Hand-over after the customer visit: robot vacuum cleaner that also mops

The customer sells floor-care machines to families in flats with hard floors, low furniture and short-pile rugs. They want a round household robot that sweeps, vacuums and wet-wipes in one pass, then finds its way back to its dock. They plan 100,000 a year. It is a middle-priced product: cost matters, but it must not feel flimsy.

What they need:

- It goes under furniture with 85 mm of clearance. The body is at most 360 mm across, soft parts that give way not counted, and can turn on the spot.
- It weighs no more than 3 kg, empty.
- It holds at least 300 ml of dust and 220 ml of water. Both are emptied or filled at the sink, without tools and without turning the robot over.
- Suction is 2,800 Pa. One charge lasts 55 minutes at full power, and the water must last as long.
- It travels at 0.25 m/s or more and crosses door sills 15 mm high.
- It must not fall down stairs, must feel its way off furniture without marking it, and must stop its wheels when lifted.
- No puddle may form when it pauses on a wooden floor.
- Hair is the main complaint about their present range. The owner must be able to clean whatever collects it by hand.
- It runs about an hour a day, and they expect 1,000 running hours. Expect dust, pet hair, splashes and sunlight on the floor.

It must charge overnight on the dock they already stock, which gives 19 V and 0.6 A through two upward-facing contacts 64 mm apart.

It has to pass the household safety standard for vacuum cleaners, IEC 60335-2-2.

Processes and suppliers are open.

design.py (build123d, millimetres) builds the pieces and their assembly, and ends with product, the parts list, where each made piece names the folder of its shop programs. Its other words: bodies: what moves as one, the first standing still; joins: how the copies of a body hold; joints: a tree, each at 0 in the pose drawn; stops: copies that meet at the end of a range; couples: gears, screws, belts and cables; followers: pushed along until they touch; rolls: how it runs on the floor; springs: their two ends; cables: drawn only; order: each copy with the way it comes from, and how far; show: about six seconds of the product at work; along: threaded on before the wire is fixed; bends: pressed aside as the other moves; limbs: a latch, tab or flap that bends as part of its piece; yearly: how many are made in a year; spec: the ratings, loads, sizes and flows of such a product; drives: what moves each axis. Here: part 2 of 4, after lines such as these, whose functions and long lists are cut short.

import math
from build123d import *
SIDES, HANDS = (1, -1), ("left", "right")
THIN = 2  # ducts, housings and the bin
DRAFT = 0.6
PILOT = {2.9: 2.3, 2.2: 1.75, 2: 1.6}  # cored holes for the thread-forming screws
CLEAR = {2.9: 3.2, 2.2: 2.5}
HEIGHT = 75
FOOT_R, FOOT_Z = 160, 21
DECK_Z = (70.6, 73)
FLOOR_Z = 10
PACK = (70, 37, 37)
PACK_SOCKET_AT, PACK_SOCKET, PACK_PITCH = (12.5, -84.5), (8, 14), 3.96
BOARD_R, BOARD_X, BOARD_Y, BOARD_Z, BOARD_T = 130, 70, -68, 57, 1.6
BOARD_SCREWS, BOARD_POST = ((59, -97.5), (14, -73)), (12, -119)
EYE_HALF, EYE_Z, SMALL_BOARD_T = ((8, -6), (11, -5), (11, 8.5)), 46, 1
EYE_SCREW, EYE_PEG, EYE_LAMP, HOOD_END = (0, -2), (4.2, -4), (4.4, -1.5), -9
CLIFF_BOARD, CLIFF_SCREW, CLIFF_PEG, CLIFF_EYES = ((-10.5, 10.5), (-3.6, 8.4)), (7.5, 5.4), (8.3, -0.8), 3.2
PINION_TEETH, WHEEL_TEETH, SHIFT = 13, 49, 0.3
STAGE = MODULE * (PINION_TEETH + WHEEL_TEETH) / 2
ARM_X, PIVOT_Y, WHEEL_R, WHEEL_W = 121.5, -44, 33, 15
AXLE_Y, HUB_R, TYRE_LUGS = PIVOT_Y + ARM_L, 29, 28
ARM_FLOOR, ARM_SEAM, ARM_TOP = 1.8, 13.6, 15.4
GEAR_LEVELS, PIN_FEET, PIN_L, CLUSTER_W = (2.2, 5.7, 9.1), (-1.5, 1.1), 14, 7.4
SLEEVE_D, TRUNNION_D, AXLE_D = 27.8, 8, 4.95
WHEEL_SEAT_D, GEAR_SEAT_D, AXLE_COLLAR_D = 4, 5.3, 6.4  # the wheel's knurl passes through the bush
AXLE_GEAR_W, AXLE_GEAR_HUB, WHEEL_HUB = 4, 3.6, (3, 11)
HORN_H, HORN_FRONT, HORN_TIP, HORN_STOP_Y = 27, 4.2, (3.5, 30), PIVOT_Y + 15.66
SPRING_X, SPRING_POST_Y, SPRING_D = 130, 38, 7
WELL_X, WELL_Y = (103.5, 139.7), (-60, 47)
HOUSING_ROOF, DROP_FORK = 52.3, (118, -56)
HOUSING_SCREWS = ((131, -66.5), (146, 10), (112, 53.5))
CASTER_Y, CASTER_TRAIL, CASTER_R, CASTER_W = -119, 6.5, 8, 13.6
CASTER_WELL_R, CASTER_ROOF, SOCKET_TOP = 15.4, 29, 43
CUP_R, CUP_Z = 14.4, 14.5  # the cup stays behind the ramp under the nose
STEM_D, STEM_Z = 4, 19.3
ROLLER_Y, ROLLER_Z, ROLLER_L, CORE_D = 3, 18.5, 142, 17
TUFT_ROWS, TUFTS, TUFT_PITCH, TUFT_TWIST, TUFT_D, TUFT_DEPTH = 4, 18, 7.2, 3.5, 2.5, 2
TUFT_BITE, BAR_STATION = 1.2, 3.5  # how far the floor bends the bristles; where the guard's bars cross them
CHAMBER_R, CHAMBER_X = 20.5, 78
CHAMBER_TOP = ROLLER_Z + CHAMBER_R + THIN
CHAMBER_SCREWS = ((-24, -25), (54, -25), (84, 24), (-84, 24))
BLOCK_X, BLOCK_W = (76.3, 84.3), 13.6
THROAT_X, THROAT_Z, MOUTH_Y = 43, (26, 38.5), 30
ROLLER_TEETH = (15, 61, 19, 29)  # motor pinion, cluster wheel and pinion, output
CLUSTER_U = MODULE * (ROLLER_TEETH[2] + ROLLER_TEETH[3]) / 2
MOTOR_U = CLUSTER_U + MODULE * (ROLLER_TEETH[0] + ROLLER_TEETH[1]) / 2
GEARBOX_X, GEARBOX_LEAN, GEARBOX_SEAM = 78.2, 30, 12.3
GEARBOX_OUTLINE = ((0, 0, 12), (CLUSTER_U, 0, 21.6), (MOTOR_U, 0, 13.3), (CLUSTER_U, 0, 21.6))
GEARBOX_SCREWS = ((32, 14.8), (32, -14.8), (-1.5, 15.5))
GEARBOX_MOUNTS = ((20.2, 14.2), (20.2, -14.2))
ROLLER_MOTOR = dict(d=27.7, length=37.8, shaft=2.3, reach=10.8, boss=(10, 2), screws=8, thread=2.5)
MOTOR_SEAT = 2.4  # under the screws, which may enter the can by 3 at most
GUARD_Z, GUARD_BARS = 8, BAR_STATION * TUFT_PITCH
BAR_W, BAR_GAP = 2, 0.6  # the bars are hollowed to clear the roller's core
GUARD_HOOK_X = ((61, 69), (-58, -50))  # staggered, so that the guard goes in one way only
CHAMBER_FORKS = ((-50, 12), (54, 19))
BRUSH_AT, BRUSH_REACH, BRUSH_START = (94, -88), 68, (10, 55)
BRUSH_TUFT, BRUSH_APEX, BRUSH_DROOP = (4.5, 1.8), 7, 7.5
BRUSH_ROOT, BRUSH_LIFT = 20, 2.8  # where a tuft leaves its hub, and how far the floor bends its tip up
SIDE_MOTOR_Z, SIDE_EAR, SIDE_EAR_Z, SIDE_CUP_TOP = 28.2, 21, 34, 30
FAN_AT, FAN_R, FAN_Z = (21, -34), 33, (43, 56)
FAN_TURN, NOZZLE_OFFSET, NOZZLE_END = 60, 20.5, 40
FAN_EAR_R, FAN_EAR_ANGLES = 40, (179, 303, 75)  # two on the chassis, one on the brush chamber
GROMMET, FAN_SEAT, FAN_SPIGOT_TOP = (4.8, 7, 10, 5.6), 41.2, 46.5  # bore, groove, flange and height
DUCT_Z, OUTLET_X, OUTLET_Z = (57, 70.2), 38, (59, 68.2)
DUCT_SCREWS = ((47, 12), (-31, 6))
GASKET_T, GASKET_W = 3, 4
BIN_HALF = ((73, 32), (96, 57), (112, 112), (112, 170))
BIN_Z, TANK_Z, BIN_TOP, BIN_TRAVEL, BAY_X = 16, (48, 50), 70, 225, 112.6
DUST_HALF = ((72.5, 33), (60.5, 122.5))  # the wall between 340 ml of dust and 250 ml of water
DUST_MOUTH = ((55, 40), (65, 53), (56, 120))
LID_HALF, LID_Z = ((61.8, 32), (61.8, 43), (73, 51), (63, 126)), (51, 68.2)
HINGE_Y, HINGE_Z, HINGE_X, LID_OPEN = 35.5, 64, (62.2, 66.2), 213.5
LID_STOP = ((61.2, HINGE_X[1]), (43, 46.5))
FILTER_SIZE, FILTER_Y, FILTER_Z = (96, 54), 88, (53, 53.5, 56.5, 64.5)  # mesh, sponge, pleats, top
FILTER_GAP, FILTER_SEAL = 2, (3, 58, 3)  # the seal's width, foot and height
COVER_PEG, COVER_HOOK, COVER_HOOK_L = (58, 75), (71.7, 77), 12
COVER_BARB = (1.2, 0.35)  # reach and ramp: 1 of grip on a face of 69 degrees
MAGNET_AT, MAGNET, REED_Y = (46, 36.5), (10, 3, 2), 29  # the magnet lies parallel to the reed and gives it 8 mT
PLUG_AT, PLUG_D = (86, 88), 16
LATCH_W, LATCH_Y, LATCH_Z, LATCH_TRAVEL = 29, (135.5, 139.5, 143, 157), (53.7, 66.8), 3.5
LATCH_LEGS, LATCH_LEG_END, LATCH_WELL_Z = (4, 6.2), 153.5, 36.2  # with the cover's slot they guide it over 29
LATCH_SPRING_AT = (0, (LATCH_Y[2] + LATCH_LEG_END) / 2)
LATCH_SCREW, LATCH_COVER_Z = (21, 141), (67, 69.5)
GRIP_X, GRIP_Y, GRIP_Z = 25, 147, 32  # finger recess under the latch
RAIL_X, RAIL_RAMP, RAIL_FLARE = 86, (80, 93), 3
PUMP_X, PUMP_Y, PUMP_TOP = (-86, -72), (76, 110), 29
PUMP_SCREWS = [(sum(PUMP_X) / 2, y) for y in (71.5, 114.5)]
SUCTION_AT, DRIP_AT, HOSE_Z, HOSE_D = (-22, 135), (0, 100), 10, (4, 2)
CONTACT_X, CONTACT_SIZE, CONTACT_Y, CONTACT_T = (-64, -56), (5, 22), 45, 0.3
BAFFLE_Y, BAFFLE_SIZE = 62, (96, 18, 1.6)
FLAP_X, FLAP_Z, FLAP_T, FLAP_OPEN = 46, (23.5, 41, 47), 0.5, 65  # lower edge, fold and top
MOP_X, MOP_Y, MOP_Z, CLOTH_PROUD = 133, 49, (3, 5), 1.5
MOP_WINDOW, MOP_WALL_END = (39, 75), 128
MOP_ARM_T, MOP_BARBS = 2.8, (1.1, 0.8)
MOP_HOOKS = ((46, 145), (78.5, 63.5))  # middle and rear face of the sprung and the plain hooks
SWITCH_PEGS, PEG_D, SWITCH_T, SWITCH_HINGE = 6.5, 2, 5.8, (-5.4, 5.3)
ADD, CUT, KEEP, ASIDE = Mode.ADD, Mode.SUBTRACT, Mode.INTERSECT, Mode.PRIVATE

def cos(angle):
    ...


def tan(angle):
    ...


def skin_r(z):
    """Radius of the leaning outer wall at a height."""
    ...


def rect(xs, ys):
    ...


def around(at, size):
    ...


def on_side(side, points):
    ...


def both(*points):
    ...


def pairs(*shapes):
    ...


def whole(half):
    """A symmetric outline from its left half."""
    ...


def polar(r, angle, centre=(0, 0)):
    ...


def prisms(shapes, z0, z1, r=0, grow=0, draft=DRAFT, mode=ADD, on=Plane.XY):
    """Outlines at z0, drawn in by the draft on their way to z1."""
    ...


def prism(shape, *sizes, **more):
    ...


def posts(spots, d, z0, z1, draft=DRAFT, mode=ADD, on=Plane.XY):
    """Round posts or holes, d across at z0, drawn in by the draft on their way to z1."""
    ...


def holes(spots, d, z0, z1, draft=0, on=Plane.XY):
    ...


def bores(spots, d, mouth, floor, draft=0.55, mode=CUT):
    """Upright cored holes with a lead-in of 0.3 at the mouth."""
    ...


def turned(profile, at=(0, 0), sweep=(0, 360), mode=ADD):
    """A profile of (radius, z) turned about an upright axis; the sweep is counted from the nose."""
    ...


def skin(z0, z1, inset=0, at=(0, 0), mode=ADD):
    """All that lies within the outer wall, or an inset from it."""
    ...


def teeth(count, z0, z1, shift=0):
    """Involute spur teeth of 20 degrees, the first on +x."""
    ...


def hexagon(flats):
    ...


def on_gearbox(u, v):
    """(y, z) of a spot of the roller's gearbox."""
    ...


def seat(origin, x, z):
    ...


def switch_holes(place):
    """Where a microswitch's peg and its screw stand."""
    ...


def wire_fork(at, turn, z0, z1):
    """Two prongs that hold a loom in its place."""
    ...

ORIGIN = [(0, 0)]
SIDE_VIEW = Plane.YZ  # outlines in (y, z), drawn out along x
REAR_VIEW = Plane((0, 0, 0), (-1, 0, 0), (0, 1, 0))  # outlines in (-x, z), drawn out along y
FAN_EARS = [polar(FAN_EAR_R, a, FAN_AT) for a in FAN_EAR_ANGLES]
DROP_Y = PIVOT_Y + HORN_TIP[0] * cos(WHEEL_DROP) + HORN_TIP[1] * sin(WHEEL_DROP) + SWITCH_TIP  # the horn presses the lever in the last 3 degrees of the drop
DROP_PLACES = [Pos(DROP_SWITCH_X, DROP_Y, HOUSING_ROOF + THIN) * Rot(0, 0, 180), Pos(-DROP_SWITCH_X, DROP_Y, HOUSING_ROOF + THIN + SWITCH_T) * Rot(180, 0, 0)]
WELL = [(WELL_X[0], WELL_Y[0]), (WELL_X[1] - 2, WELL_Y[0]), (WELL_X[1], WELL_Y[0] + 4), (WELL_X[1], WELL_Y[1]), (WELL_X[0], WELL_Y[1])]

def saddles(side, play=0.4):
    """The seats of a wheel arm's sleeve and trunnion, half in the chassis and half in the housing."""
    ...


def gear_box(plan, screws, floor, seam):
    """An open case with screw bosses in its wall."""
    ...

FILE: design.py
def make_axle_gear():
    with BuildPart() as gear:
        teeth(WHEEL_TEETH, 0, AXLE_GEAR_W, -SHIFT)
        turned(rect((5, 11.8), (0, 1.5)), mode=CUT)
        holes(ORIGIN, 13, AXLE_GEAR_HUB, AXLE_GEAR_W)
        bores(ORIGIN, GEAR_SEAT_D - 0.08, 0, AXLE_GEAR_W, 0)
    return gear.part


WHEEL_FACE = -1 - WHEEL_W
AXLE_STEPS = ((WHEEL_SEAT_D, WHEEL_FACE + 1.4, WHEEL_FACE + WHEEL_HUB[1]), (AXLE_D, WHEEL_FACE + WHEEL_HUB[1], ARM_FLOOR + 0.1), (AXLE_COLLAR_D, ARM_FLOOR + 0.1, GEAR_LEVELS[2]),
              (GEAR_SEAT_D, GEAR_LEVELS[2], GEAR_LEVELS[2] + AXLE_GEAR_HUB), (AXLE_D, GEAR_LEVELS[2] + AXLE_GEAR_HUB, 16.2))
AXLE_PROFILE = [(0, WHEEL_FACE + 1), (1.7, WHEEL_FACE + 1), *[(d / 2, z) for d, *span in AXLE_STEPS for z in span], (2.2, 16.6), (0, 16.6)]
AXLE_KNURLS = ((WHEEL_FACE + WHEEL_HUB[0], WHEEL_FACE + WHEEL_HUB[1] - 0.5), (GEAR_LEVELS[2] + 0.5, GEAR_LEVELS[2] + AXLE_GEAR_HUB))


def make_axle():
    with BuildPart() as axle:  # wheel and gear are pressed over knurls and stop on shoulders
        turned(AXLE_PROFILE)
    return axle.part


def make_wheel():
    """z = 0 is the closed inboard face."""
    with BuildPart() as wheel:
        posts(ORIGIN, 2 * HUB_R + 3, 0, 1.5, 0)
        posts(ORIGIN, 2 * HUB_R, 1.5, WHEEL_W)
        holes(ORIGIN, 2 * HUB_R - 4.6, THIN, WHEEL_W, -DRAFT)
        posts(ORIGIN, 9, 1, WHEEL_HUB[1])
        for k in range(6):
            prism(rect((4, HUB_R - 1.5), (-0.75, 0.75)), 1, 10, on=Plane.XY.rotated((0, 0, 60 * k)))
        holes(ORIGIN, WHEEL_SEAT_D - 0.08, *WHEEL_HUB)
        holes(ORIGIN, WHEEL_SEAT_D + 0.3, WHEEL_HUB[1], WHEEL_HUB[1] - 0.5, 21)
        holes(ORIGIN, WHEEL_SEAT_D + 0.7, 0, WHEEL_HUB[0], 1)
    return wheel.part


def make_tyre():
    with BuildPart() as tyre:
        posts(ORIGIN, 2 * WHEEL_R, 1.5, WHEEL_W, 0)
        chamfer(tyre.edges().filter_by(GeomType.CIRCLE), 1)
        with PolarLocations(WHEEL_R, TYRE_LUGS, 180 / TYRE_LUGS):
            Box(3.2, 2.6, 3 * WHEEL_W, mode=CUT)
        holes(ORIGIN, 2 * HUB_R, 1.5, WHEEL_W, DRAFT)  # moulded onto the rim
    return tyre.part


def housing_room(grow, mode):
    """The inside of the left wheel housing, or an offset from it."""
    with BuildPart(mode=ASIDE) as room:
        posts([(AXLE_Y, WHEEL_R)], 2 * (WHEEL_R + 2 + grow), WELL_X[0] - 3, ARM_X + 5, 0, on=SIDE_VIEW)
        prism(rect((90, ARM_X + 1 + grow), (-90, 90)), WHEEL_R - 5, HEIGHT, mode=KEEP)
        prism(rect((90, 150), (-90, 90)), WHEEL_R - 5, HOUSING_ROOF + grow, draft=0)
        prism(WELL, WHEEL_R, HEIGHT, grow=grow, mode=KEEP)
    return room.part if mode == ASIDE else add(room.part, mode=mode)


def make_left_wheel_housing():
    roof, (peg, hole) = HOUSING_ROOF + THIN, switch_holes(DROP_PLACES[0])
    buttress = rect((WELL_X[1] + THIN, hole[0] + 2), (DROP_Y - 3, DROP_Y + 3))
    with BuildPart() as housing:
        housing_room(THIN, ADD)
        prism(buttress, WHEEL_R, roof, r=1, grow=1.7)  # carries the drop switch
        prism(buttress, WHEEL_R, roof - 4, r=1, mode=CUT)
        for x, y in HOUSING_SCREWS:
            root = min(x, WELL_X[1]), min(max(y, WELL_Y[0]), WELL_Y[1])
            prism([(x, y, 3.4), (*root, 3.4)], WHEEL_R, WHEEL_R + THIN, draft=0)
        housing_room(0, CUT)
        add(saddles(1), mode=CUT)
        posts([(PIVOT_Y + 2.5 * STAGE, WHEEL_R + 19.6)], 2, ARM_X + 3, ARM_X + 13, 0, on=SIDE_VIEW)  # the arm rests on this bead
        prism(rect((ARM_X + ARM_SEAM - 11, WELL_X[1] - 0.3), (PIVOT_Y - HORN_FRONT - 0.5, HORN_STOP_Y)), HOUSING_ROOF - 1, roof, draft=0, mode=CUT)  # slot for the horn
        posts([(SPRING_X, SPRING_POST_Y)], 4.4, roof - 1, BIN_TOP)
        posts([peg], PEG_D, roof - 1, roof + 3, 0)
        bores([hole], PILOT[2], roof, roof - 4)
        wire_fork(DROP_FORK, 0, roof - 1, roof + 11)
        holes(HOUSING_SCREWS, CLEAR[2.9], WHEEL_R, WHEEL_R + THIN)
    return housing.part


def make_right_wheel_housing():
    with BuildPart() as housing:
        add(make_left_wheel_housing())
        mirror(about=Plane.YZ, mode=Mode.REPLACE)
    return housing.part


def coil(outer, wire, length):
    with BuildPart() as spring:
        turned(rect((outer / 2 - wire, outer / 2), (0, length)))
    return spring.part


WHEEL_SPRING = dict(wire=0.7, outer=SPRING_D, length=SPRING_POST_Y - 2.15 - (PIVOT_Y + 1))
LATCH_SPRING = dict(wire=0.5, outer=6, length=LATCH_Z[0] - LATCH_WELL_Z)


def make_wheel_spring():
    return coil(**WHEEL_SPRING)


# Caster, about its swivel axis


def make_caster_fork():
    top, axle = CASTER_ROOF - 2.5, [(CASTER_TRAIL, CASTER_R)]
    cheek = [(-9.3, top - 1), (-9.1, 11), (1.4, 2.5), (CASTER_TRAIL + 1.5, 2.5), (CASTER_TRAIL + 3.5, CASTER_R - 1), (CASTER_TRAIL + 3.8, top - 1)]
    with BuildPart() as fork:
        turned([(0, top), (CUP_R - 0.3, top), (CUP_R, CUP_Z + 1), (CUP_R - 0.8, CUP_Z), (CUP_R - 1.6, CUP_Z), (CUP_R - 2.1, top - THIN), (0, top - THIN)])
        with BuildPart():
            prism(cheek, -12, 12, draft=0, on=SIDE_VIEW)
            prisms(pairs(rect((CASTER_W / 2 + 0.6, CASTER_W / 2 + 2.7), (-15, 15))), 2, top, draft=-DRAFT, mode=KEEP)
        posts(ORIGIN, 8, top - 1, STEM_Z + 0.2)
        posts(ORIGIN, 8, top - 1, CASTER_ROOF - 1.3, 0)
        holes(ORIGIN, STEM_D + 0.2, STEM_Z, CASTER_ROOF)
        holes(axle, 2.2, -12, 12, on=SIDE_VIEW)
    return fork.part


def make_caster_roller():
    half = CASTER_W / 2
    with BuildPart() as roller:
        with BuildSketch(Plane.XZ):
            with BuildLine():
                ThreePointArc((CASTER_R - 1.6, -half), (CASTER_R, 0), (CASTER_R - 1.6, half))
                Polyline((CASTER_R - 1.6, half), (5.1, half), (4.9, 1), (2.9, 1), (2.7, half), (1.15, half), (1.1, 3.5), (0.98, 3.2), (0.98, -3.2), (1.1, -3.5), (1.15, -half),
                         (2.7, -half), (2.9, -1), (4.9, -1), (5.1, -half), (CASTER_R - 1.6, -half))
            make_face()
        revolve(axis=Axis.Z)
    return roller.part


STEM_GROOVE = (STEM_D - 0.7, SOCKET_TOP - 1.7, SOCKET_TOP - 0.1)
STEM_PROFILE = [(0, STEM_Z - 1.6), (3.4, STEM_Z - 1.6), (3.4, STEM_Z), (STEM_D / 2, STEM_Z), (STEM_D / 2, SOCKET_TOP + 1.5), (1.4, SOCKET_TOP + 3), (0, SOCKET_TOP + 3)]


def make_caster_stem():
    with BuildPart() as stem:
        turned(STEM_PROFILE)
        turned(rect((STEM_GROOVE[0] / 2, STEM_D), STEM_GROOVE[1:]), mode=CUT)
    return stem.part


# Roller unit


def chamber_vault(r, half, mode):
    """A round vault over the roller, with legs down to the floor."""
    inner = mode == CUT
    with BuildPart(mode=ASIDE) as vault:
        posts([(ROLLER_Y, ROLLER_Z)], 2 * r, -half - 1, half + 1, 0, on=SIDE_VIEW)
        prism(rect((-half, half), (-40, 40)), ROLLER_Z, CHAMBER_TOP + 1, mode=KEEP)
        prism(rect((-half, half), (ROLLER_Y - r, ROLLER_Y + r)), ROLLER_Z, FLOOR_Z, draft=-DRAFT if inner else DRAFT)
    return vault.part if mode == ASIDE else add(vault.part, mode=mode)


def throat(mode):
    return prism(rect((-THROAT_X, THROAT_X), THROAT_Z), MOUTH_Y, ROLLER_Y, r=2, draft=1, mode=mode, on=REAR_VIEW)


def flange(half, low, high):
    """The flat face toward the bin, which carries a gasket."""
    with BuildPart(mode=ASIDE) as plate:
        prism(rect((-half, half), (MOUTH_Y - THIN, MOUTH_Y + 1)), low, high)
        prism(rect((-60, 60), (0, MOUTH_Y)), low, high, draft=0, mode=KEEP)
    add(plate.part)


def make_brush_chamber():
    outer, shelf = CHAMBER_R + THIN, ROLLER_Z + THIN
    mounts = [on_gearbox(*spot) for spot in GEARBOX_MOUNTS]
    with BuildPart() as chamber:
        chamber_vault(outer, CHAMBER_X, ADD)
        prism(rect((-THROAT_X - THIN, THROAT_X + THIN), (ROLLER_Y, MOUTH_Y - 1)), THROAT_Z[0] - THIN, CHAMBER_TOP + 0.2)
        prism(rect((-THROAT_X - THIN, THROAT_X + THIN), (ROLLER_Y, ROLLER_Y + outer + 0.1)), THROAT_Z[0] - THIN, ROLLER_Z)
        flange(THROAT_X + GASKET_W, THROAT_Z[0] - GASKET_W, THROAT_Z[1] + GASKET_W)
        pocket = rect((CHAMBER_X - 3, BLOCK_X[1] + 0.3), (ROLLER_Y - BLOCK_W / 2 - 0.1, ROLLER_Y + BLOCK_W / 2 + 0.1))
        prism(pocket, ROLLER_Z, ROLLER_Z + BLOCK_W / 2 + THIN, grow=THIN)
        prism(pocket, ROLLER_Z, FLOOR_Z, grow=THIN)
        for x, y in CHAMBER_SCREWS:
            prism([(x, y, 3.5), (max(-74, min(x, 74)), max(-17, min(y, 21)), 3.5)], ROLLER_Z, shelf, draft=0)
        prisms([rect(x, (ROLLER_Y - outer - 1.2, ROLLER_Y + outer + 1.2)) for x in GUARD_HOOK_X], ROLLER_Z, shelf, draft=0)  # ledges for the guard's hooks
        for y, z in mounts:
            prism(rect((-GEARBOX_X, -GEARBOX_X + 8), (y - 2.3, y + 2.3)), z + 2.3, max(z - 12, ROLLER_Z), draft=-DRAFT)
            prism(rect((y - 2, y + 2), (z - 2, z + 2)), -GEARBOX_X - 0.5, -GEARBOX_X + 1, draft=0, on=SIDE_VIEW)
        prism(rect((-90, -GEARBOX_X), (-40, 19)), ROLLER_Z, 60, draft=0, mode=CUT)
        posts(DUCT_SCREWS, 6, DUCT_Z[0], ROLLER_Z + 12, -DRAFT)
        posts(FAN_EARS[2:], GROMMET[0], CHAMBER_TOP - 1, FAN_SPIGOT_TOP)
        for at in CHAMBER_FORKS:
            wire_fork(at, 90, ROLLER_Z + 13, CHAMBER_TOP + 9)
        chamber_vault(CHAMBER_R, CHAMBER_X - THIN, CUT)
        throat(CUT)
        prism(pocket, ROLLER_Z + BLOCK_W / 2 + 0.1, FLOOR_Z, draft=-DRAFT, mode=CUT)
        prism([(ROLLER_Y, ROLLER_Z, 9.4), (ROLLER_Y, 0, 9.8)], -CHAMBER_X - 1, -CHAMBER_X + 3, draft=0, mode=CUT, on=SIDE_VIEW)
        holes(CHAMBER_SCREWS, CLEAR[2.9], ROLLER_Z, shelf)
        bores(DUCT_SCREWS, PILOT[2.9], DUCT_Z[0], CHAMBER_TOP + 1)
        bores(FAN_EARS[2:], PILOT[2.2], FAN_SPIGOT_TOP, CHAMBER_TOP - 0.6)
        holes(mounts, PILOT[2.2], -GEARBOX_X - 1, -GEARBOX_X + 6.8, on=SIDE_VIEW)
    return chamber.part


def make_roller_gearbox():
    """Built about the roller's axis, x toward the motor and z outboard."""
    with BuildPart() as case:
        gear_box(GEARBOX_OUTLINE, GEARBOX_SCREWS, THIN, GEARBOX_SEAM)
        posts(ORIGIN, 18.4, 0, -6)
        bores(ORIGIN, 14.96, -6, THIN, 0)
        holes([(CLUSTER_U, 0)], 2.98, 0, THIN)
        holes([(MOTOR_U, 0)], ROLLER_MOTOR["boss"][0] + 0.1, 0, THIN)
        screws = [(MOTOR_U, s * ROLLER_MOTOR["screws"]) for s in SIDES]
        posts(screws, 5.4, THIN, MOTOR_SEAT, 0)
        holes(screws, 2.8, 0, MOTOR_SEAT)
        holes(GEARBOX_MOUNTS, CLEAR[2.2], 0, THIN)
    return case.part


def make_roller_gearbox_cover():
    top = GEARBOX_SEAM + 1.8
    with BuildPart() as cover:
        prism(GEARBOX_OUTLINE, GEARBOX_SEAM, top, draft=0)
        posts(GEARBOX_SCREWS, 4.8, GEARBOX_SEAM, top, 0)
        posts([(CLUSTER_U, 0)], 6.5, GEARBOX_SEAM - 0.7, top + 3, 0)
        posts([(-7, 0)], 3.2, GEARBOX_SEAM, 7.6)  # keeps the drive gear in its bush
        holes([(CLUSTER_U, 0)], 3.06, GEARBOX_SEAM - 1, top + 2)
        holes(GEARBOX_SCREWS, CLEAR[2.2], GEARBOX_SEAM, top)
    return cover.part


ROLLER_PINION_Z = 5.5


def make_roller_pinion():
    depth = ROLLER_MOTOR["reach"] - ROLLER_PINION_Z
    with BuildPart() as pinion:
        teeth(ROLLER_TEETH[0], 0, depth + 1, SHIFT)
        bores(ORIGIN, ROLLER_MOTOR["shaft"] - 0.06, 0, depth, 0)  # pressed on until the shaft meets the floor
    return pinion.part


def make_roller_cluster():
    with BuildPart() as gear:
        teeth(ROLLER_TEETH[1], 5.5, 9, -SHIFT)
        turned(rect((4.5, 15.3), (7.5, 9)), mode=CUT)
        teeth(ROLLER_TEETH[2], 0, 5.5)
        bores(ORIGIN, 3.15, 0, 9, 0)
    return gear.part


def make_roller_drive_gear():
    with BuildPart() as gear:
        teeth(ROLLER_TEETH[3], 2.3, 7.3)
        posts(ORIGIN, 11.85, 2.3, -6, 0)
        prism(hexagon(10.15), -6, -10)  # drives the roller; the short land and the taper let it tilt out
        prism(hexagon(10.15), -10, -14, grow=-0.1, draft=10)
        holes(ORIGIN, 7.8, 7.3, -12, 1.5)
    return gear.part


def tuft_places():
    """Four shallow V rows, every other one shifted by half a pitch; each tuft points along its own z."""
    stations = [(row, k - (TUFTS - row % 2 - 1) / 2) for row in range(TUFT_ROWS) for k in range(TUFTS - row % 2)]
    return [Rot(0, 0, 360 * row / TUFT_ROWS + TUFT_TWIST * abs(k)) * Pos(CORE_D / 2, 0, k * TUFT_PITCH) * Rot(0, 90, 0) for row, k in stations if abs(k) != BAR_STATION]


def core_bore(side):
    """The drive end (+z) starts with a hexagon."""
    half = ROLLER_L / 2
    if side > 0:
        return prism(hexagon(10.5), half, half - 7.5, mode=ASIDE) + posts(ORIGIN, 10.2, half - 7.5, 1, mode=ASIDE)
    return [turned([(0, -half), (5.5, -half), (5.42, -half + 8.2), (5.1, -half + 8.2), (4.45, -1), (0, -1)], mode=ASIDE)]


def make_roller_core(drilled=True):
    with BuildPart() as core:
        posts(ORIGIN, CORE_D, -ROLLER_L / 2, ROLLER_L / 2, 0)
        add(core_bore(1) + core_bore(-1), mode=CUT)
        if drilled:
            drill = turned([(0, -TUFT_DEPTH - 0.75), (TUFT_D / 2, -TUFT_DEPTH), (TUFT_D / 2, 1), (0, 1)], mode=ASIDE)
            add([place * drill for place in tuft_places()], mode=CUT)
    return core.part


def make_roller_tuft():
    length = ROLLER_Z + TUFT_BITE - CORE_D / 2
    with BuildPart() as tuft:  # a bundle of nylon filaments
        turned([(0, -TUFT_DEPTH), (TUFT_D / 2 + 0.04, -TUFT_DEPTH), (TUFT_D / 2 + 0.04, 0), (2.5, length), (0, length)])
    return tuft.part


def make_roller_cap():
    """z = 0 lies on the core's idle end."""
    nose = BLOCK_X[0] - 0.4 - ROLLER_L / 2
    with BuildPart() as cap:  # its flange keeps hair from the bearing
        turned([(0, -1), (3.9, -1), (4.1, -8), (5.1, -8), (5.43, -7.4), (5.5, 0), (12, 0), (12, 1.6), (3.6, 1.6), (3.5, nose), (0, nose)])
        bores(ORIGIN, 2.94, nose, -1, 0)
    return cap.part

def make_bearing_block():
    """z = 0 faces the roller; -y is down, on the guard."""
    square = rect((-BLOCK_W / 2, BLOCK_W / 2), (FLOOR_Z - ROLLER_Z, BLOCK_W / 2))
    with BuildPart() as block:
        prism(square, 0, BLOCK_X[1] - BLOCK_X[0], r=1)
        prism(square, THIN, 9, grow=-1.5, draft=-DRAFT, mode=CUT)
        posts(ORIGIN, 8.4, 1, 6)
        bores(ORIGIN, 5.96, 0, 6, 0)
    return block.part


def hook(x, y, foot, catch, reach, ramp=0, t=1.3, place=Location()):
    """An upright snap hook over the span x; its face lies at y and its barb reaches out along y. With a ramp it lets go at a firm pull."""
    way, nose = math.copysign(1, reach), catch + ramp
    with BuildPart(mode=ASIDE) as arm:
        prism([(y - way * 0.15, foot), (y, catch - ramp / 3), (y + reach, nose), (y + reach, nose + 0.5), (y - way * 0.2, nose + 2.6), (y - way * t, nose + 2.6), (y - way * (t + 0.3), foot)], *x, draft=0, on=SIDE_VIEW)
        prism(rect(x, (y - 5, y + 5)), foot, nose + 3, mode=KEEP)
    add(place * arm.part)


HOOK_RAMP = 0.6  # 45 degrees


def guard_hooks():
    """Span, face and barb of each hook of the guard."""
    face = CHAMBER_R + THIN + 1.4
    return [(x, ROLLER_Y + end * face, -end * 0.8) for x in GUARD_HOOK_X for end in SIDES]


def make_roller_guard():
    with BuildPart() as guard:
        prism(rect((-CHAMBER_X + 1, BLOCK_X[1] + 3), (ROLLER_Y - 29, ROLLER_Y + 29)), GUARD_Z, FLOOR_Z, r=3, draft=0)
        chamfer(guard.faces().sort_by(Axis.Z)[0].edges(), 1)
        edges = (-ROLLER_L / 2 - 3.2, -GUARD_BARS, GUARD_BARS, ROLLER_L / 2 + 3.2)
        for a, b in zip(edges, edges[1:]):
            prism(rect((a + BAR_W / 2, b - BAR_W / 2), (ROLLER_Y - 18.4, ROLLER_Y + 18.4)), GUARD_Z, FLOOR_Z, r=1, draft=0, mode=CUT)
        holes([(ROLLER_Y, ROLLER_Z)], 18.8, -CHAMBER_X, -ROLLER_L / 2, on=SIDE_VIEW)
        holes([(ROLLER_Y, ROLLER_Z)], CORE_D + 2 * BAR_GAP, -ROLLER_L / 2, ROLLER_L / 2, on=SIDE_VIEW)
        for x, y, reach in guard_hooks():
            prism(rect(x, sorted((y - math.copysign(0.15, reach), y + 2 * reach))), GUARD_Z, FLOOR_Z, draft=0, mode=CUT)
            hook(x, y, FLOOR_Z, ROLLER_Z + THIN + 0.1, reach, HOOK_RAMP)
    return guard.part


LIP_SECTION = [(ROLLER_Y + y, z) for y, z in ((17.6, GUARD_Z), (22, GUARD_Z), (22, 6.8), (18.6, 6.8), (13.6, 0), (12.4, 0))]


def make_guard_lip():
    with BuildPart() as lip:
        prism(LIP_SECTION, -ROLLER_L / 2, ROLLER_L / 2, draft=0, on=SIDE_VIEW)
    return lip.part


# Side brushes, about their shafts


def brush_arm(k):
    """x runs out along a drooping tuft, z across it."""
    return Plane((Rot(0, 0, 120 * k) * Pos(0, 0, BRUSH_APEX) * Rot(0, BRUSH_DROOP, 0)))


def make_brush_tuft(k=0, lift=BRUSH_LIFT):
    """As the floor bends it; it is straight when free."""
    half, arm = BRUSH_TUFT[1] / 2, brush_arm(k)
    with BuildPart() as tuft:
        with BuildSketch(Plane(arm.origin, arm.x_dir, -arm.y_dir)):
            with BuildLine():
                Polyline((BRUSH_ROOT, half), (8, half), (8, -half), (BRUSH_ROOT, -half))
                for z in (half, -half):
                    ends = (BRUSH_ROOT, z), (BRUSH_REACH, z + lift)
                    if lift:
                        TangentArc(*ends, tangent=(1, 0))
                    else:
                        Line(*ends)
                Line((BRUSH_REACH, lift - half), (BRUSH_REACH, lift + half))
            make_face()
        extrude(amount=BRUSH_TUFT[0] / 2, both=True)
    return tuft.part


def make_brush_hub():
    with BuildPart() as hub:
        turned([(0, 9), (10.6, 9), (11, 6), (10.4, 4), (9, 3), (0, 3)])
        for k in range(3):
            prism(rect((9, BRUSH_ROOT), (-3.3, 3.3)), -1.9, 1.9, draft=0, on=brush_arm(k))
        for k in range(3):
            add(make_brush_tuft(k), mode=CUT)
        prism(around(ORIGIN[0], (5.1, 5.1)), 5, 9, draft=0, mode=CUT)
        holes(ORIGIN, 9, 3, 5)
    return hub.part


# Air path


def duct_room(grow, mode):
    plan = [(*FAN_AT, 17), (OUTLET_X + 0.5, MOUTH_Y + 3, 1), (-OUTLET_X - 1.5, MOUTH_Y + 3, 1)]
    slope = (MOUTH_Y + 60) * tan(DRAFT)
    with BuildPart(mode=ASIDE) as room:
        prism(plan, DUCT_Z[0], HEIGHT, grow=grow)
        side = [(-60, OUTLET_Z[0] + slope), (MOUTH_Y, OUTLET_Z[0]), (MOUTH_Y, OUTLET_Z[1]), (-60, OUTLET_Z[1] - slope)]
        prism(rect((-60, MOUTH_Y - 1), DUCT_Z) if grow else side, -60, 60, draft=0, mode=KEEP, on=SIDE_VIEW)
    return room.part if mode == ASIDE else add(room.part, mode=mode)


def make_inlet_duct():
    with BuildPart() as duct:
        duct_room(THIN, ADD)
        flange(OUTLET_X + GASKET_W + 1, *DUCT_Z)
        prism(rect((-OUTLET_X - GASKET_W - 1, OUTLET_X + GASKET_W + 1), (MOUTH_Y - THIN, MOUTH_Y)), DUCT_Z[0], OUTLET_Z[0] - GASKET_W, draft=0)
        for x, y in DUCT_SCREWS:
            prism([(x, y, 3.5), (0.6 * x, y, 3.5)], DUCT_Z[0], DUCT_Z[0] + 1.8, draft=0)
        duct_room(0, CUT)
        holes([FAN_AT], 27, DUCT_Z[0], DUCT_Z[0] + 4)
        holes(DUCT_SCREWS, CLEAR[2.9], DUCT_Z[0], DUCT_Z[0] + THIN)
    return duct.part


SPIGOT = (22, 9.6)  # the fan's outlet


def make_exhaust_duct():
    """z runs with the air from the fan's shoulder."""
    with BuildPart() as duct:
        prism(around(ORIGIN[0], SPIGOT), 0, 42, r=1.5, grow=1.9)
        prism(around(ORIGIN[0], SPIGOT), 0, 42, r=1.5, grow=0.05, mode=CUT)
    return duct.part


def gasket(window, size, t, r=0):
    """Soft semi-closed EPDM foam, 5 kPa at a third squeezed: the two at the bin's face push it back with 8 N in all."""
    with BuildPart() as frame:
        prism(size, 0, t, r=r or 1, draft=0)
        prism(window, 0, t, r=r or 1, draft=0, mode=CUT)
    return frame.part


def make_throat_gasket():
    return gasket(rect((-THROAT_X, THROAT_X), THROAT_Z), rect((-THROAT_X - GASKET_W, THROAT_X + GASKET_W), (THROAT_Z[0] - GASKET_W, THROAT_Z[1] + GASKET_W)), GASKET_T)


def make_duct_gasket():
    return gasket(rect((-OUTLET_X, OUTLET_X), (OUTLET_Z[0], DUCT_Z[1] - 3.2)), rect((-OUTLET_X - GASKET_W, OUTLET_X + GASKET_W), (OUTLET_Z[0] - GASKET_W, DUCT_Z[1])), GASKET_T)


def make_lid_gasket():
    """The same soft foam: 8 N all round, 4 N at the catch."""
    with BuildPart() as frame:
        prism(whole(DUST_MOUTH), 0, 1.5, r=3, grow=4, draft=0)
        prism(whole(DUST_MOUTH), 0, 1.5, r=3, draft=0, mode=CUT)
    return frame.part


def washer(outside, bore, t):
    with BuildPart() as ring:
        turned(rect((bore / 2, outside / 2), (0, t)))
    return ring.part


FAN_GASKET, FELT_WASHER = (36, 27, 1.5), (14, 7.4, 1)


def make_fan_gasket():
    return washer(*FAN_GASKET)


def make_felt_washer():
    return washer(*FELT_WASHER)


# Bin and tank


def chimneys():
    """Dry shafts in the tank, in which the mop plate's hooks catch."""
    return [rect((x - 5.5, x + 5.5), (y - 4.5, y + 1.6)) for x, y in both(*MOP_HOOKS)]


def make_bin_tub():
    floor, top = BIN_Z + THIN, TANK_Z[0]
    pump, grip, groove = rect(PUMP_X, PUMP_Y), rect((-GRIP_X, GRIP_X), (GRIP_Y, 170)), around((0, BAFFLE_Y), BAFFLE_SIZE[::2])
    with BuildPart() as tub:
        prism(whole(BIN_HALF), BIN_Z, top, r=2)
        skin(BIN_Z, top, mode=KEEP)
        with BuildPart(mode=CUT):  # dust space and, round it, the water
            prism(whole(BIN_HALF), floor, top, grow=-2.3, draft=-DRAFT)
            posts(ORIGIN, 2 * (skin_r(top) - 1.6), top, floor, mode=KEEP)
            (x0, y0), (x1, y1) = DUST_HALF
            prism([(x0 + 0.8, y0), (x1 + 0.7, y1 + 0.8), (-x1 - 0.7, y1 + 0.8), (-x0 - 0.8, y0), (-x0 + 0.8, y0), (-x1 + 0.7, y1 - 0.8), (x1 - 0.7, y1 - 0.8), (x0 - 0.8, y0)],
                  top, BIN_Z, draft=-DRAFT, mode=CUT)
            for shaft in chimneys():
                prism(shaft, top, BIN_Z, grow=1.6, draft=-DRAFT, mode=CUT)
            prism(pump, PUMP_TOP + THIN, BIN_Z, r=1, grow=THIN, draft=-DRAFT, mode=CUT)
            prism(grip, GRIP_Z + THIN, BIN_Z, r=2, grow=THIN, draft=-DRAFT, mode=CUT)
            holes(PUMP_SCREWS, 5.4, BIN_Z + 8, BIN_Z, -DRAFT)
            prism(groove, BIN_Z, floor + 3, grow=1.4, draft=0, mode=CUT)  # seat of the baffle
        prism(groove, floor, floor + 3, grow=0.05, draft=0, mode=CUT)
        for shaft, (x, y) in zip(chimneys(), both(*MOP_HOOKS)):
            prism(shaft, top, floor, mode=CUT)
            prism(rect((x - 4.5, x + 4.5), (y - 4, y + 0.2)), BIN_Z, floor, draft=0, mode=CUT)
        prism(pump, PUMP_TOP, BIN_Z, r=1, draft=-DRAFT, mode=CUT)
        prism(grip, GRIP_Z, BIN_Z, r=2, draft=-DRAFT, mode=CUT)
        prism(rect((-THROAT_X, THROAT_X), THROAT_Z), BIN_HALF[0][1] - 1, BIN_HALF[0][1] + 4, r=2, draft=0, mode=CUT, on=REAR_VIEW)
        with BuildPart():  # pointed runners go between the rails of the chassis
            tip = BIN_HALF[1][1]
            edge = [(RAIL_X + 0.2 - RAIL_FLARE, tip), (RAIL_X + 0.2, tip + 12), (RAIL_X + 0.2, 125)]
            prisms(pairs(edge + [(x + 1.8, y) for x, y in edge[::-1]]), BIN_Z, BIN_Z - 3, draft=0)
            prism([(tip, BIN_Z - 0.3), (tip + 12, BIN_Z - 3), (tip, BIN_Z - 3)], -100, 100, draft=0, mode=CUT, on=SIDE_VIEW)
        prisms(pairs(rect((FLAP_X + 0.4, FLAP_X + 1.8), (BIN_HALF[0][1] + 1, BIN_HALF[0][1] + 3.8))), floor, FLAP_Z[2])  # the flap lies between these
        bores(PUMP_SCREWS, PILOT[2.2], BIN_Z, BIN_Z + 6.6)
        holes([SUCTION_AT], 3.6, BIN_Z, floor)
        seats = [around(MAGNET_AT, MAGNET), around(DRIP_AT, (6, 6))]
        prisms(seats, BIN_Z, BIN_Z - 2, grow=1.3, draft=0)
        prisms(seats, BIN_Z, BIN_Z - 2, grow=0.05, draft=0, mode=CUT)
        prisms([around((x, CONTACT_Y), CONTACT_SIZE) for x in CONTACT_X], BIN_Z, BIN_Z + CONTACT_T, r=1, grow=0.1, draft=0, mode=CUT)  # the contacts lie flush
    return tub.part


def make_tank_top():
    low, high = TANK_Z
    half, seat = LATCH_W / 2 + 0.3, LATCH_COVER_Z[0]
    with BuildPart() as top:
        prism(rect((-120, 120), (20, 170)), low, high, draft=0)
        turned([(skin_r(BIN_TOP) - 2, low), (165, low), (165, BIN_TOP), (skin_r(BIN_TOP) - 1.7, BIN_TOP)], sweep=(130, 230))  # rear fascia
        prism(rect((-half, half), (LATCH_Y[0] - 0.15, 165)), seat, low, grow=1.8, draft=-DRAFT)  # latch housing
        posts(both(LATCH_SCREW), 4.8, seat, low, -DRAFT)
        prism(whole(BIN_HALF), low, BIN_TOP, r=2, grow=-(low - BIN_Z) * tan(DRAFT), mode=KEEP)
        skin(low, BIN_TOP, mode=KEEP)
        prism(rect((-half, half), (LATCH_Y[0] - 0.05, 170)), high, BIN_TOP, draft=-DRAFT, mode=CUT)
        prism(rect((-25.3, 25.3), (150, 170)), seat, BIN_TOP, draft=0, mode=CUT)
        well = rect((-LATCH_LEGS[1], LATCH_LEGS[1]), (LATCH_Y[2], LATCH_LEG_END))  # guides the latch's legs and seats its spring
        prism(well, low, LATCH_WELL_Z - 1.5, grow=1.9)
        prism(well, high, LATCH_WELL_Z, grow=0.3, mode=CUT)
        posts([LATCH_SPRING_AT], 4.4, LATCH_WELL_Z, LATCH_WELL_Z + 8, 3)
        for side in SIDES:
            with BuildPart():  # hinge lug
                prism([(HINGE_Y, HINGE_Z, 3), (HINGE_Y + 1.6, low - 5, 4.8)], side * 60, side * 70, draft=0, on=SIDE_VIEW)
                prism(on_side(side, rect(HINGE_X, (20, 50))), HINGE_Z + 3, low + 1, draft=-DRAFT, mode=KEEP)
        holes([(HINGE_Y, HINGE_Z)], 1.97, -70, 70, on=SIDE_VIEW)
        prisms(pairs([(50, 34.5), (71, 34.5), (66, 72), (60, 72)]), low, low - 1.5, draft=0)  # stiffen the plate under the lugs
        prism(whole(DUST_MOUTH), low - 1.5, high, r=3, draft=0, mode=CUT)
        holes([PLUG_AT], PLUG_D, low, high)
        bores(both(LATCH_SCREW), PILOT[2.2], seat, high + 1)
        for shaft in chimneys():  # tongues that locate it for the weld
            prism(shaft, low, low - 1.5, grow=-0.15, draft=0)
    return top.part


CATCH_X, CATCH_Y, CATCH_Z = (8.5, 13.5), 125.4, LATCH_COVER_Z[0] - 0.1  # the lid's two barbs, under the prongs of the latch cover
CATCH_ROOT, CATCH_LIP, CATCH_BEND = (122.75, 124.1), (125.8, 68.4), 4.5  # a fingertip behind the lip pushes the catch forward and lifts the lid
CATCH_NOTCH = rect((-CATCH_X[1] - 1.5, CATCH_X[1] + 1.5), (119.3, 135))


def make_bin_lid():
    low, high = LID_Z
    well = around((0, FILTER_Y), FILTER_SIZE)
    (front, back), (hook_x, hook_y), ledge = CATCH_ROOT, COVER_HOOK, high - COVER_HOOK_L + 0.1
    knee, tip = CATCH_Z - 0.5, BIN_TOP - 0.3
    with BuildPart() as lid:
        prism(whole(LID_HALF), low, high)
        for reach, z0, z1 in ((1.5, low, ledge), (0.2, ledge, ledge + THIN)):  # ledges for the cover's hooks
            prisms(pairs(rect((66, hook_x - reach), (hook_y - 5, hook_y + 5))), z0, z1, draft=0)
        with BuildPart(mode=CUT):
            prism(whole(LID_HALF), low + THIN, high, grow=-2.1, draft=-DRAFT)
            prism(well, FILTER_Z[3] - 3, low, r=2, grow=FILTER_GAP + 1.7, draft=-DRAFT, mode=CUT)
            holes(both(COVER_PEG), 6, high, low, -DRAFT)
            prism(CATCH_NOTCH, high, low, grow=2.6, draft=-DRAFT, mode=CUT)
            for side in SIDES:
                prism(on_side(side, rect((56.8, 61), (33, HINGE_Y + 2.5))), high, low, draft=-DRAFT, mode=CUT)
        prism(well, FILTER_Z[0], high, r=2, grow=FILTER_GAP, draft=-DRAFT, mode=CUT)
        for k in (-1, 0, 1):
            prism(around((k * 31, FILTER_Y), (28, FILTER_SIZE[1] - 6)), low, low + THIN, r=2, draft=0, mode=CUT)
        prism(rect((-OUTLET_X, OUTLET_X), (30, 36)), OUTLET_Z[0], high, draft=-1, mode=CUT)
        prisms(pairs(rect(*LID_STOP)), low, BIN_TOP)  # meet the hinge lugs when it hangs open
        prism(CATCH_NOTCH, low + THIN, high, draft=-DRAFT, mode=CUT)
        prism([(x, max(y, back)) for x, y in CATCH_NOTCH], low, low + THIN, draft=0, mode=CUT)
        with BuildPart():  # catch
            prism([(front, low + THIN), (back, low + THIN), (back + 0.25, knee), (back + 0.15, tip), (front + 0.45, tip)], -CATCH_X[1], CATCH_X[1], draft=0, on=SIDE_VIEW)
            for side in SIDES:
                prism([(back, knee - 3.5), (CATCH_Y + 0.7, knee), (CATCH_Y + 0.7, CATCH_Z), (back, CATCH_Z)], side * CATCH_X[0], side * CATCH_X[1], draft=0, on=SIDE_VIEW)
            prism([(back, knee), CATCH_LIP, (CATCH_LIP[0], tip), (back, tip)], -CATCH_X[0], CATCH_X[0], draft=0, on=SIDE_VIEW)
            prism(rect((-CATCH_X[1], CATCH_X[1]), (front - 5, back + 10)), low, BIN_TOP, mode=KEEP)
        bores(both(COVER_PEG), 3.3, high, low + 3, 1)
        for side in SIDES:
            holes([(HINGE_Y, HINGE_Z)], 2.2, side * 63, side * 58, on=SIDE_VIEW)
    return lid.part


def make_filter_cover():
    low, (hook_x, hook_y) = LID_Z[1], COVER_HOOK
    with BuildPart() as cover:
        prism(whole(LID_HALF), low, BIN_TOP, grow=-0.2, draft=0)
        prisms(pairs(rect((LID_STOP[0][0], 70), LID_STOP[1])), low, BIN_TOP, grow=0.2, draft=0, mode=CUT)
        prism(CATCH_NOTCH, low, BIN_TOP, grow=0.2, draft=0, mode=CUT)
        posts(both(COVER_PEG), 3, low, low - 4, 2)
        for side in SIDES:  # finger tabs with hooks
            prism(on_side(side, rect((66, hook_x + 5), (hook_y - 7, hook_y + 7))), low, BIN_TOP, r=1, draft=0)
            prism(on_side(side, rect((hook_x - 1.4, hook_x + 0.15), (hook_y - 4, hook_y + 4))), low, BIN_TOP, draft=0, mode=CUT)
            hook((-4, 4), hook_x, 0, COVER_HOOK_L, -COVER_BARB[0], COVER_BARB[1], 1.6, place=seat((0, hook_y, low), (0, side, 0), (0, 0, -1)))
        posts(both(*[(FILTER_SIZE[0] / 2 - 1.8, FILTER_Y + s * 18) for s in SIDES]), 3, low, FILTER_Z[3])  # hold the filter down
    return cover.part


def make_filter_frame():
    low, high = FILTER_Z[2:]
    size = around(ORIGIN[0], FILTER_SIZE)
    pane = ((FILTER_SIZE[0] - 7) / 3, (FILTER_SIZE[1] - 7) / 6)
    with BuildPart() as frame:
        prism(size, low, high, r=2)
        prism(size, low, high - 1.4, grow=-1.5, mode=CUT)
        with BuildSketch(Plane.XY.offset(high)):
            with GridLocations(pane[0], pane[1], 3, 6):
                Rectangle(pane[0] - 2, pane[1] - 1.4)
        extrude(amount=-2, mode=CUT)
    return frame.part


def make_filter_seal():
    size, (wide, _, high) = around(ORIGIN[0], FILTER_SIZE), FILTER_SEAL
    with BuildPart() as band:  # lets no air pass round the frame
        prism(size, 0, high, r=2, grow=wide, draft=0)
        prism(size, 0, high, r=2, draft=0, mode=CUT)
    return band.part


def make_hepa_pleats():
    with BuildPart() as pleats:  # a pack of pleated paper
        prism(around(ORIGIN[0], FILTER_SIZE), FILTER_Z[2], FILTER_Z[3] - 1.4, grow=-1.6, draft=0)
    return pleats.part


def sheet_pad(size, t, r=2, grow=0):
    with BuildPart() as pad:
        prism(around(ORIGIN[0], size), 0, t, r=r, grow=grow, draft=0)
    return pad.part


def make_prefilter_mesh():
    return sheet_pad(FILTER_SIZE, FILTER_Z[1] - FILTER_Z[0], grow=FILTER_GAP)


def make_filter_sponge():
    return sheet_pad(FILTER_SIZE, FILTER_Z[2] - FILTER_Z[1], grow=FILTER_GAP)


def make_battery_pad():
    return sheet_pad((36, 24), 1.5)


def make_pump_contact():
    return sheet_pad(CONTACT_SIZE, CONTACT_T, 1)


def make_baffle():
    with BuildPart() as baffle:  # keeps the air stream from stirring up the settled dust
        prism(rect((-BAFFLE_SIZE[0] / 2, BAFFLE_SIZE[0] / 2), (0, BAFFLE_SIZE[1])), -BAFFLE_SIZE[2] / 2, BAFFLE_SIZE[2] / 2, r=2, draft=0)
    return baffle.part


def make_inlet_flap():
    """Stuck on above the inlet: the air stream bends it open, and it springs shut when the fan stops. y is the height."""
    with BuildPart() as flap:
        prism(rect((-FLAP_X, FLAP_X), FLAP_Z[::2]), 0, FLAP_T, r=2, draft=0)
    return flap.part


def make_bin_latch():
    """A finger pocket that is pressed down; the wedge on top catches in the shell."""
    front, split, back, face = LATCH_Y
    low, high = LATCH_Z
    shell = rect((-LATCH_W / 2, LATCH_W / 2), LATCH_Z)
    with BuildPart() as latch:
        prism([(front, high - THIN), (back, high - THIN), (back, DECK_Z[1] - 0.3), (back - 1, DECK_Z[1] - 0.3), (split - 2.5, BIN_TOP - 0.5), (split - 2.5, high), (front, high)], -11, 11, draft=0, on=SIDE_VIEW)
        prism(rect((-11, 11), (high - THIN, HEIGHT)), back, front, mode=KEEP, on=REAR_VIEW)
        prism(rect((-9.3, 9.3), (high - 0.1, BIN_TOP - 1.7)), back - 1.8, front, draft=-DRAFT, mode=CUT, on=REAR_VIEW)
        prism(shell, back, face, r=2, on=REAR_VIEW)
        prisms(pairs(rect(LATCH_LEGS, (LATCH_WELL_Z + LATCH_TRAVEL + 0.1, low + 1))), back, LATCH_LEG_END, r=0.5, on=REAR_VIEW)  # the spring stands between these legs
        prism(shell, face, back + 1.6, r=2, grow=-1.5, draft=1, mode=CUT, on=REAR_VIEW)
    return latch.part


def make_latch_cover():
    low, high = LATCH_COVER_Z
    with BuildPart() as cover:
        prism(rect((-25, 25), (LID_HALF[-1][1] + 4.2, 165)), low, high, r=2, draft=0)
        skin(low, high, mode=KEEP)
        prisms(pairs(rect((CATCH_X[0] + 0.5, CATCH_X[1] + 1), (CATCH_Y, LATCH_Y[0]))), low, high, r=0.5, draft=0)
        prism(rect((-CATCH_X[0] - 0.5, CATCH_X[0] + 0.5), (CATCH_Y - 3, LATCH_Y[0] - 0.2)), low, high, r=2, draft=0, mode=CUT)  # room for a fingertip
        prism(rect((-11.3, 11.3), (LATCH_Y[1] - 2.65, LATCH_Y[2] + 0.3)), low, high, draft=0, mode=CUT)
        holes(both(LATCH_SCREW), 4.8, low + 1.2, high)
        holes(both(LATCH_SCREW), CLEAR[2.2], low, high)
    return cover.part


def make_latch_spring():
    return coil(**LATCH_SPRING)


def make_fill_plug():
    """z = 0 lies on the tank top."""
    r = PLUG_D / 2
    with BuildPart() as plug:
        turned([(0, THIN), (r + 5, THIN), (r + 5, 0), (r + 0.2, 0), (r + 0.2, -2.3), (r + 0.5, -2.8), (r - 0.5, -5), (r - 1.8, -5), (r - 1.8, 0), (0, 0)])
        prism([(0, 0, 6), (0, 19, 4)], 0, THIN, draft=0)  # pull tab
        holes(ORIGIN, 0.8, 0, THIN)  # lets air in as the pump draws
    return plug.part


def make_pump_strap():
    with BuildPart() as strap:
        prism([(*spot, 4) for spot in PUMP_SCREWS], BIN_Z - THIN, BIN_Z, draft=0)
        holes(PUMP_SCREWS, CLEAR[2.2], BIN_Z - THIN, BIN_Z)
    return strap.part


# Mop


def mop_plan(grow, z0, z1, mode=ADD):
    with BuildPart(mode=ASIDE) as plan:
        prism(whole([(MOP_X - 9, MOP_Y), (MOP_X, MOP_Y + 9), (MOP_X, 175)]), z0, z1, r=4, grow=grow, draft=0)
        posts(ORIGIN, 2 * (FOOT_R + grow), z0, z1, 0, KEEP)
    add(plan.part, mode=mode)


def mop_hooks():
    return [((x - 4, x + 4), y, reach) for (x, y), reach in zip(both(*MOP_HOOKS), 2 * MOP_BARBS)]


def make_mop_plate():
    low, high = MOP_Z
    rim, (hook_x, hook_y) = BIN_Z - 0.2, MOP_HOOKS[0]
    with BuildPart() as plate:
        turned([(FOOT_R - 2.3, high), (FOOT_R, high), (FOOT_R - 0.3, FOOT_Z - 0.5), (FOOT_R - 2, FOOT_Z - 0.5)], sweep=(110, 250))
        prism(whole([(MOP_WALL_END + 2, high), (MOP_WALL_END - 2, FOOT_Z), (114, FOOT_Z), (113.5, rim)]), 60, 170, draft=0, mode=KEEP, on=REAR_VIEW)
        mop_plan(0, low, high)
        for y in (DRIP_AT[1] - 6, DRIP_AT[1] + 6):  # drip trough
            prism(around((0, y), (170, 1.4)), high, high + 2, draft=0)
        for x in (-85.7, 85.7):
            prism(around((x, DRIP_AT[1]), (1.4, 13.4)), high, high + 2, draft=0)
        for x, d in ((15, 1.5), (45, 2), (75, 3)):  # wider with the distance from the nozzle
            holes(both((x, DRIP_AT[1])), d, low, high)
        posts(both((40, 66), (10, 122)), 4, high, rim)  # bear against the tank
        for at in both((GRIP_X - 5, GRIP_Y + 1.85)):  # pointed posts lead it in and keep it from sliding off its hooks
            turned([(0, high), (2, high), (1.87, BIN_Z + 1.5), (0.6, BIN_Z + 4), (0, BIN_Z + 4)], at)
        for side in SIDES:
            prism(on_side(side, [(MOP_WINDOW[0], 139), (52, 139), (MOP_WINDOW[1], 129), (MOP_WINDOW[1], 170), (MOP_WINDOW[0], 170)]), low, FOOT_Z, draft=-DRAFT, mode=CUT)
            back = [(hook_x - 5, hook_y), (52.2, hook_y), (62.6, 142.3), (MOP_WINDOW[1] + 2, 135)]
            arm = back + [(x, y - MOP_ARM_T / cos(lean)) for (x, y), lean in zip(back, (0, 7, 20, 27))][::-1]
            prism(on_side(side, arm), low, rim - 2)  # spring arm
            prism(on_side(side, rect((hook_x - 6, hook_x - 4), (hook_y - MOP_ARM_T, FOOT_R - 4))), low, rim - 2)  # finger tab
        for x, y, reach in mop_hooks():
            prism(rect(x, (y - 0.15, y + 2)), low, high if y < hook_y else rim, draft=0, mode=CUT)
            hook(x, y, high, BIN_Z + THIN + 0.1, reach)
    return plate.part


def make_mop_cloth():
    with BuildPart() as cloth:
        mop_plan(CLOTH_PROUD, 0, MOP_Z[0])
    return cloth.part


# Circuit boards, bare


def make_main_board():
    with BuildPart() as board:
        with BuildSketch():
            Circle(BOARD_R)
            with Locations((0, BOARD_Y)):
                Rectangle(2 * BOARD_X, BOARD_R, align=(Align.CENTER, Align.MAX), mode=KEEP)
        extrude(amount=BOARD_T)
        holes(both(*BOARD_SCREWS), CLEAR[2.9], 0, BOARD_T)
    return board.part


def make_eye_board():
    with BuildPart() as board:
        prism(whole(EYE_HALF), 0, SMALL_BOARD_T, draft=0)
        holes([EYE_SCREW], CLEAR[2.2], 0, SMALL_BOARD_T)
        holes(both(EYE_PEG), 1.6, 0, SMALL_BOARD_T)
    return board.part


def make_cliff_board():
    with BuildPart() as board:
        prism(rect(*CLIFF_BOARD), 0, SMALL_BOARD_T, draft=0)
        holes(both(CLIFF_SCREW), CLEAR[2.2], 0, SMALL_BOARD_T)
        holes(both(CLIFF_PEG), 1.6, 0, SMALL_BOARD_T)
    return board.part




def screw(d, length, pointed=True):
    """A pan head with a cross recess."""
    head, high = (0.95 * d, 0.83 * d) if pointed else (d, 0.8 * d)
    tip = (0.1 * d, 0.8 * d) if pointed else (0.38 * d, 0.12 * d)
    with BuildPart() as body:
        turned([(0, -length), (tip[0], -length), (d / 2, tip[1] - length), (d / 2, 0), (head, 0), (head, 0.5 * high), (0.62 * head, high), (0, high)])
        with Locations((0, 0, high)):
            for turn in (0, 90):
                Box(d, 0.22 * d, high, rotation=(0, 0, turn), mode=CUT)
    return body.part


def flanged_screw(d, length, flange):
    with BuildPart() as body:
        add(Pos(0, 0, 0.6) * screw(d, length + 0.6))
        posts(ORIGIN, flange, 0, 0.6, 0)
    return body.part


def make_grommet():
    bore, groove, flange, high = GROMMET
    with BuildPart() as grommet:
        turned(rect((bore / 2, flange / 2), (0, high)))
        turned(rect((groove / 2, flange), ((high - THIN) / 2, (high + THIN) / 2)), mode=CUT)
    return grommet.part


def dowel(d, length):
    with BuildPart() as pin:
        posts(ORIGIN, d, 0, length, 0)
        chamfer(pin.edges().filter_by(GeomType.CIRCLE), 0.1 * d)
    return pin.part


def grooved_pin(d, length, start):
    with BuildPart() as pin:
        add(dowel(d, length))
        with Locations((0, 0, start + length / 4)), PolarLocations(d / 2, 3):
            Box(0.2 * d, 0.1 * d, length / 2 - 1, mode=CUT)
    return pin.part


def motor_can(d, length, shaft, reach, boss, screws, thread, encoder=False):
    """The front face lies on z = 0 and the shaft points to +z."""
    with BuildPart() as can:
        posts(ORIGIN, d, 0, 5 - length, 0)
        fillet(can.faces().sort_by(Axis.Z)[-1].edges(), 0.9)
        posts(ORIGIN, d - 1, 5 - length, -length, 0)
        posts(ORIGIN, boss[0], 0, boss[1], 0)
        if encoder:  # Hall board, capped magnet disc and socket
            posts(ORIGIN, d - 2, -length, -length - 1.6, 0)
            posts(ORIGIN, 13, -length, -length - 6, 0)
            prism(around((-9, 0), (4.5, 12)), -length, -length - 7, draft=0)
        else:
            posts(ORIGIN, boss[0], -length, -length - 2.5, 0)
            for x in (-0.33 * d, 0.33 * d):
                prism(around((x, 0), (0.4, 2.8)), -length, -length - 5, draft=0)
        holes(ORIGIN, shaft + 0.04, 2, -3)
        holes([(0, s * screws) for s in SIDES], thread, 0, -3.2)
    return can.part


def motor_shaft(shaft, reach, **_):
    with BuildPart() as rotor:
        posts(ORIGIN, shaft, -2.9, reach, 0)
    return rotor.part


def make_side_gearmotor():
    low = SIDE_MOTOR_Z
    with BuildPart() as case:
        turned([(0, low + 32), (5, low + 32), (5, low + 30), (15.5, low + 30), (15.5, low + 13), (16, low + 13), (16, low), (6, low), (6, FLOOR_Z), (3.55, FLOOR_Z), (3.55, low + 4), (0, low + 4)])
        prism([(0, s * SIDE_EAR, 3.5) for s in SIDES], SIDE_EAR_Z, SIDE_EAR_Z + THIN, draft=0)
        holes([(0, s * SIDE_EAR) for s in SIDES], CLEAR[2.9], SIDE_EAR_Z, SIDE_EAR_Z + THIN)
        for x in (-10, 10):
            prism(around((x, 0), (0.5, 2.5)), low + 30, low + 33, draft=0)
    return case.part


def make_side_shaft():
    with BuildPart() as shaft:
        posts(ORIGIN, 7, 9, SIDE_MOTOR_Z + 3.9, 0)
        prism(whole([(2, 3.3), (3, 4.9), (2.5, 4.9), (2.5, 9)]), -2.5, 2.5, draft=0, on=SIDE_VIEW)
        prism(around(ORIGIN[0], (6, 2)), 3, 8, draft=0, mode=CUT)
    return shaft.part


def make_fan():
    """Its outlet points along +x."""
    low, high = FAN_Z
    mouth = Plane((0, -NOZZLE_OFFSET, (low + high) / 2), (0, 1, 0), (1, 0, 0))
    ears = [polar(FAN_EAR_R, a - FAN_TURN) for a in FAN_EAR_ANGLES]
    with BuildPart() as fan:
        posts(ORIGIN, 2 * FAN_R, low, high, 0)
        fillet(fan.edges().filter_by(GeomType.CIRCLE), 2)
        posts(ORIGIN, 29, low, low - 17, 0)
        prism(around(ORIGIN[0], SPIGOT), 0, NOZZLE_END - 7, r=1.5, grow=1.6, draft=0, on=mouth)
        prism(around(ORIGIN[0], SPIGOT), NOZZLE_END - 7, NOZZLE_END, r=1.5, on=mouth)
        for ear in ears:
            prism([(*ear, 5.5), (0.7 * ear[0], 0.7 * ear[1], 7)], low, low + THIN, draft=0)
        holes(ears, GROMMET[1], low, low + THIN)
        prisms([[(*ear, GROMMET[1] / 2 - 0.3), (1.3 * ear[0], 1.3 * ear[1], GROMMET[1] / 2 - 0.3)] for ear in ears], low, low + THIN, draft=0, mode=CUT)
        holes(ORIGIN, 2 * FAN_R - 3.4, low + 1.5, high - 1.5)
        prism(around(ORIGIN[0], SPIGOT), 0, NOZZLE_END, grow=-1, draft=0, mode=CUT, on=mouth)
        holes(ORIGIN, 26, high - 2, high)
        holes(ORIGIN, 3.06, low + 2, low - 14)
        prism(around(polar(16, 150), (5, 9)), low - 13, low - 8, draft=0)  # socket
    return fan.part


def make_impeller():
    low, high = FAN_Z[0] + 2.2, FAN_Z[1] - 2.2
    with BuildPart() as impeller:
        posts(ORIGIN, 52, low, low + 1, 0)
        turned(rect((13, 26), (high - 1, high)))
        posts(ORIGIN, 3, FAN_Z[0] - 13.9, low + 3, 0)
        for k in range(7):
            prism([polar(13, 0), polar(14, -2), polar(25.5, 38), polar(25.5, 41)], low, high, draft=0, on=Plane.XY.rotated((0, 0, 360 * k / 7)))
    return impeller.part


def make_battery():
    with BuildPart() as pack:
        prism(around(ORIGIN[0], PACK[1:]), -PACK[0] / 2, PACK[0] / 2, r=9.2, draft=0, on=SIDE_VIEW)
    return pack.part


def make_battery_socket():
    """Its rim lies under z = 0, its mouth faces down."""
    with BuildPart() as case:
        prism(around(ORIGIN[0], PACK_SOCKET), -4, 8, draft=0)
        prism(around(ORIGIN[0], (PACK_SOCKET[0], PACK_SOCKET[1] + 2)), -1, 0, draft=0)
        end = PACK_SOCKET[1] / 2
        prism(whole([(end - 0.1, THIN + 0.1), (end + 0.6, THIN + 0.1), (end - 0.1, 6)]), -1.5, 1.5, draft=0, on=SIDE_VIEW)
        prism(around(ORIGIN[0], PACK_SOCKET), -4, 2, grow=-0.8, draft=0, mode=CUT)
    return case.part


def make_battery_plug():
    with BuildPart() as body:
        prism(around(ORIGIN[0], PACK_SOCKET), -4, 2, grow=-0.78, draft=0)
        prism(around(ORIGIN[0], PACK_SOCKET), -10, -4, grow=-0.3, draft=0)
    return body.part


def disc(d, t):
    with BuildPart() as body:
        posts(ORIGIN, d, 0, t, 0)
    return body.part


def make_switch_case():
    """Lies on a broad side, its lever toward +y."""
    with BuildPart() as case:
        prism(rect((-6.4, 6.4), (-1.5, 5)), 0, SWITCH_T, draft=0)
        holes(both((SWITCH_PEGS / 2, 0)), PEG_D + 0.12, 0, SWITCH_T)
        for x in (-5.08, 0, 5.08):
            prism(around((x, -3.2), (0.5, 3.6)), 2.3, 3.5, draft=0)
        holes([SWITCH_HINGE], 1.3, 1.2, SWITCH_T - 1.2)
    return case.part

def make_switch_lever():
    """About its hinge, lying along x."""
    with BuildPart() as lever:
        prism(rect((0, 10.8), (-0.15, 0.15)), 1.3, SWITCH_T - 1.3, draft=0)
        posts(ORIGIN, 1.2, 1.3, SWITCH_T - 1.3, 0)
    return lever.part
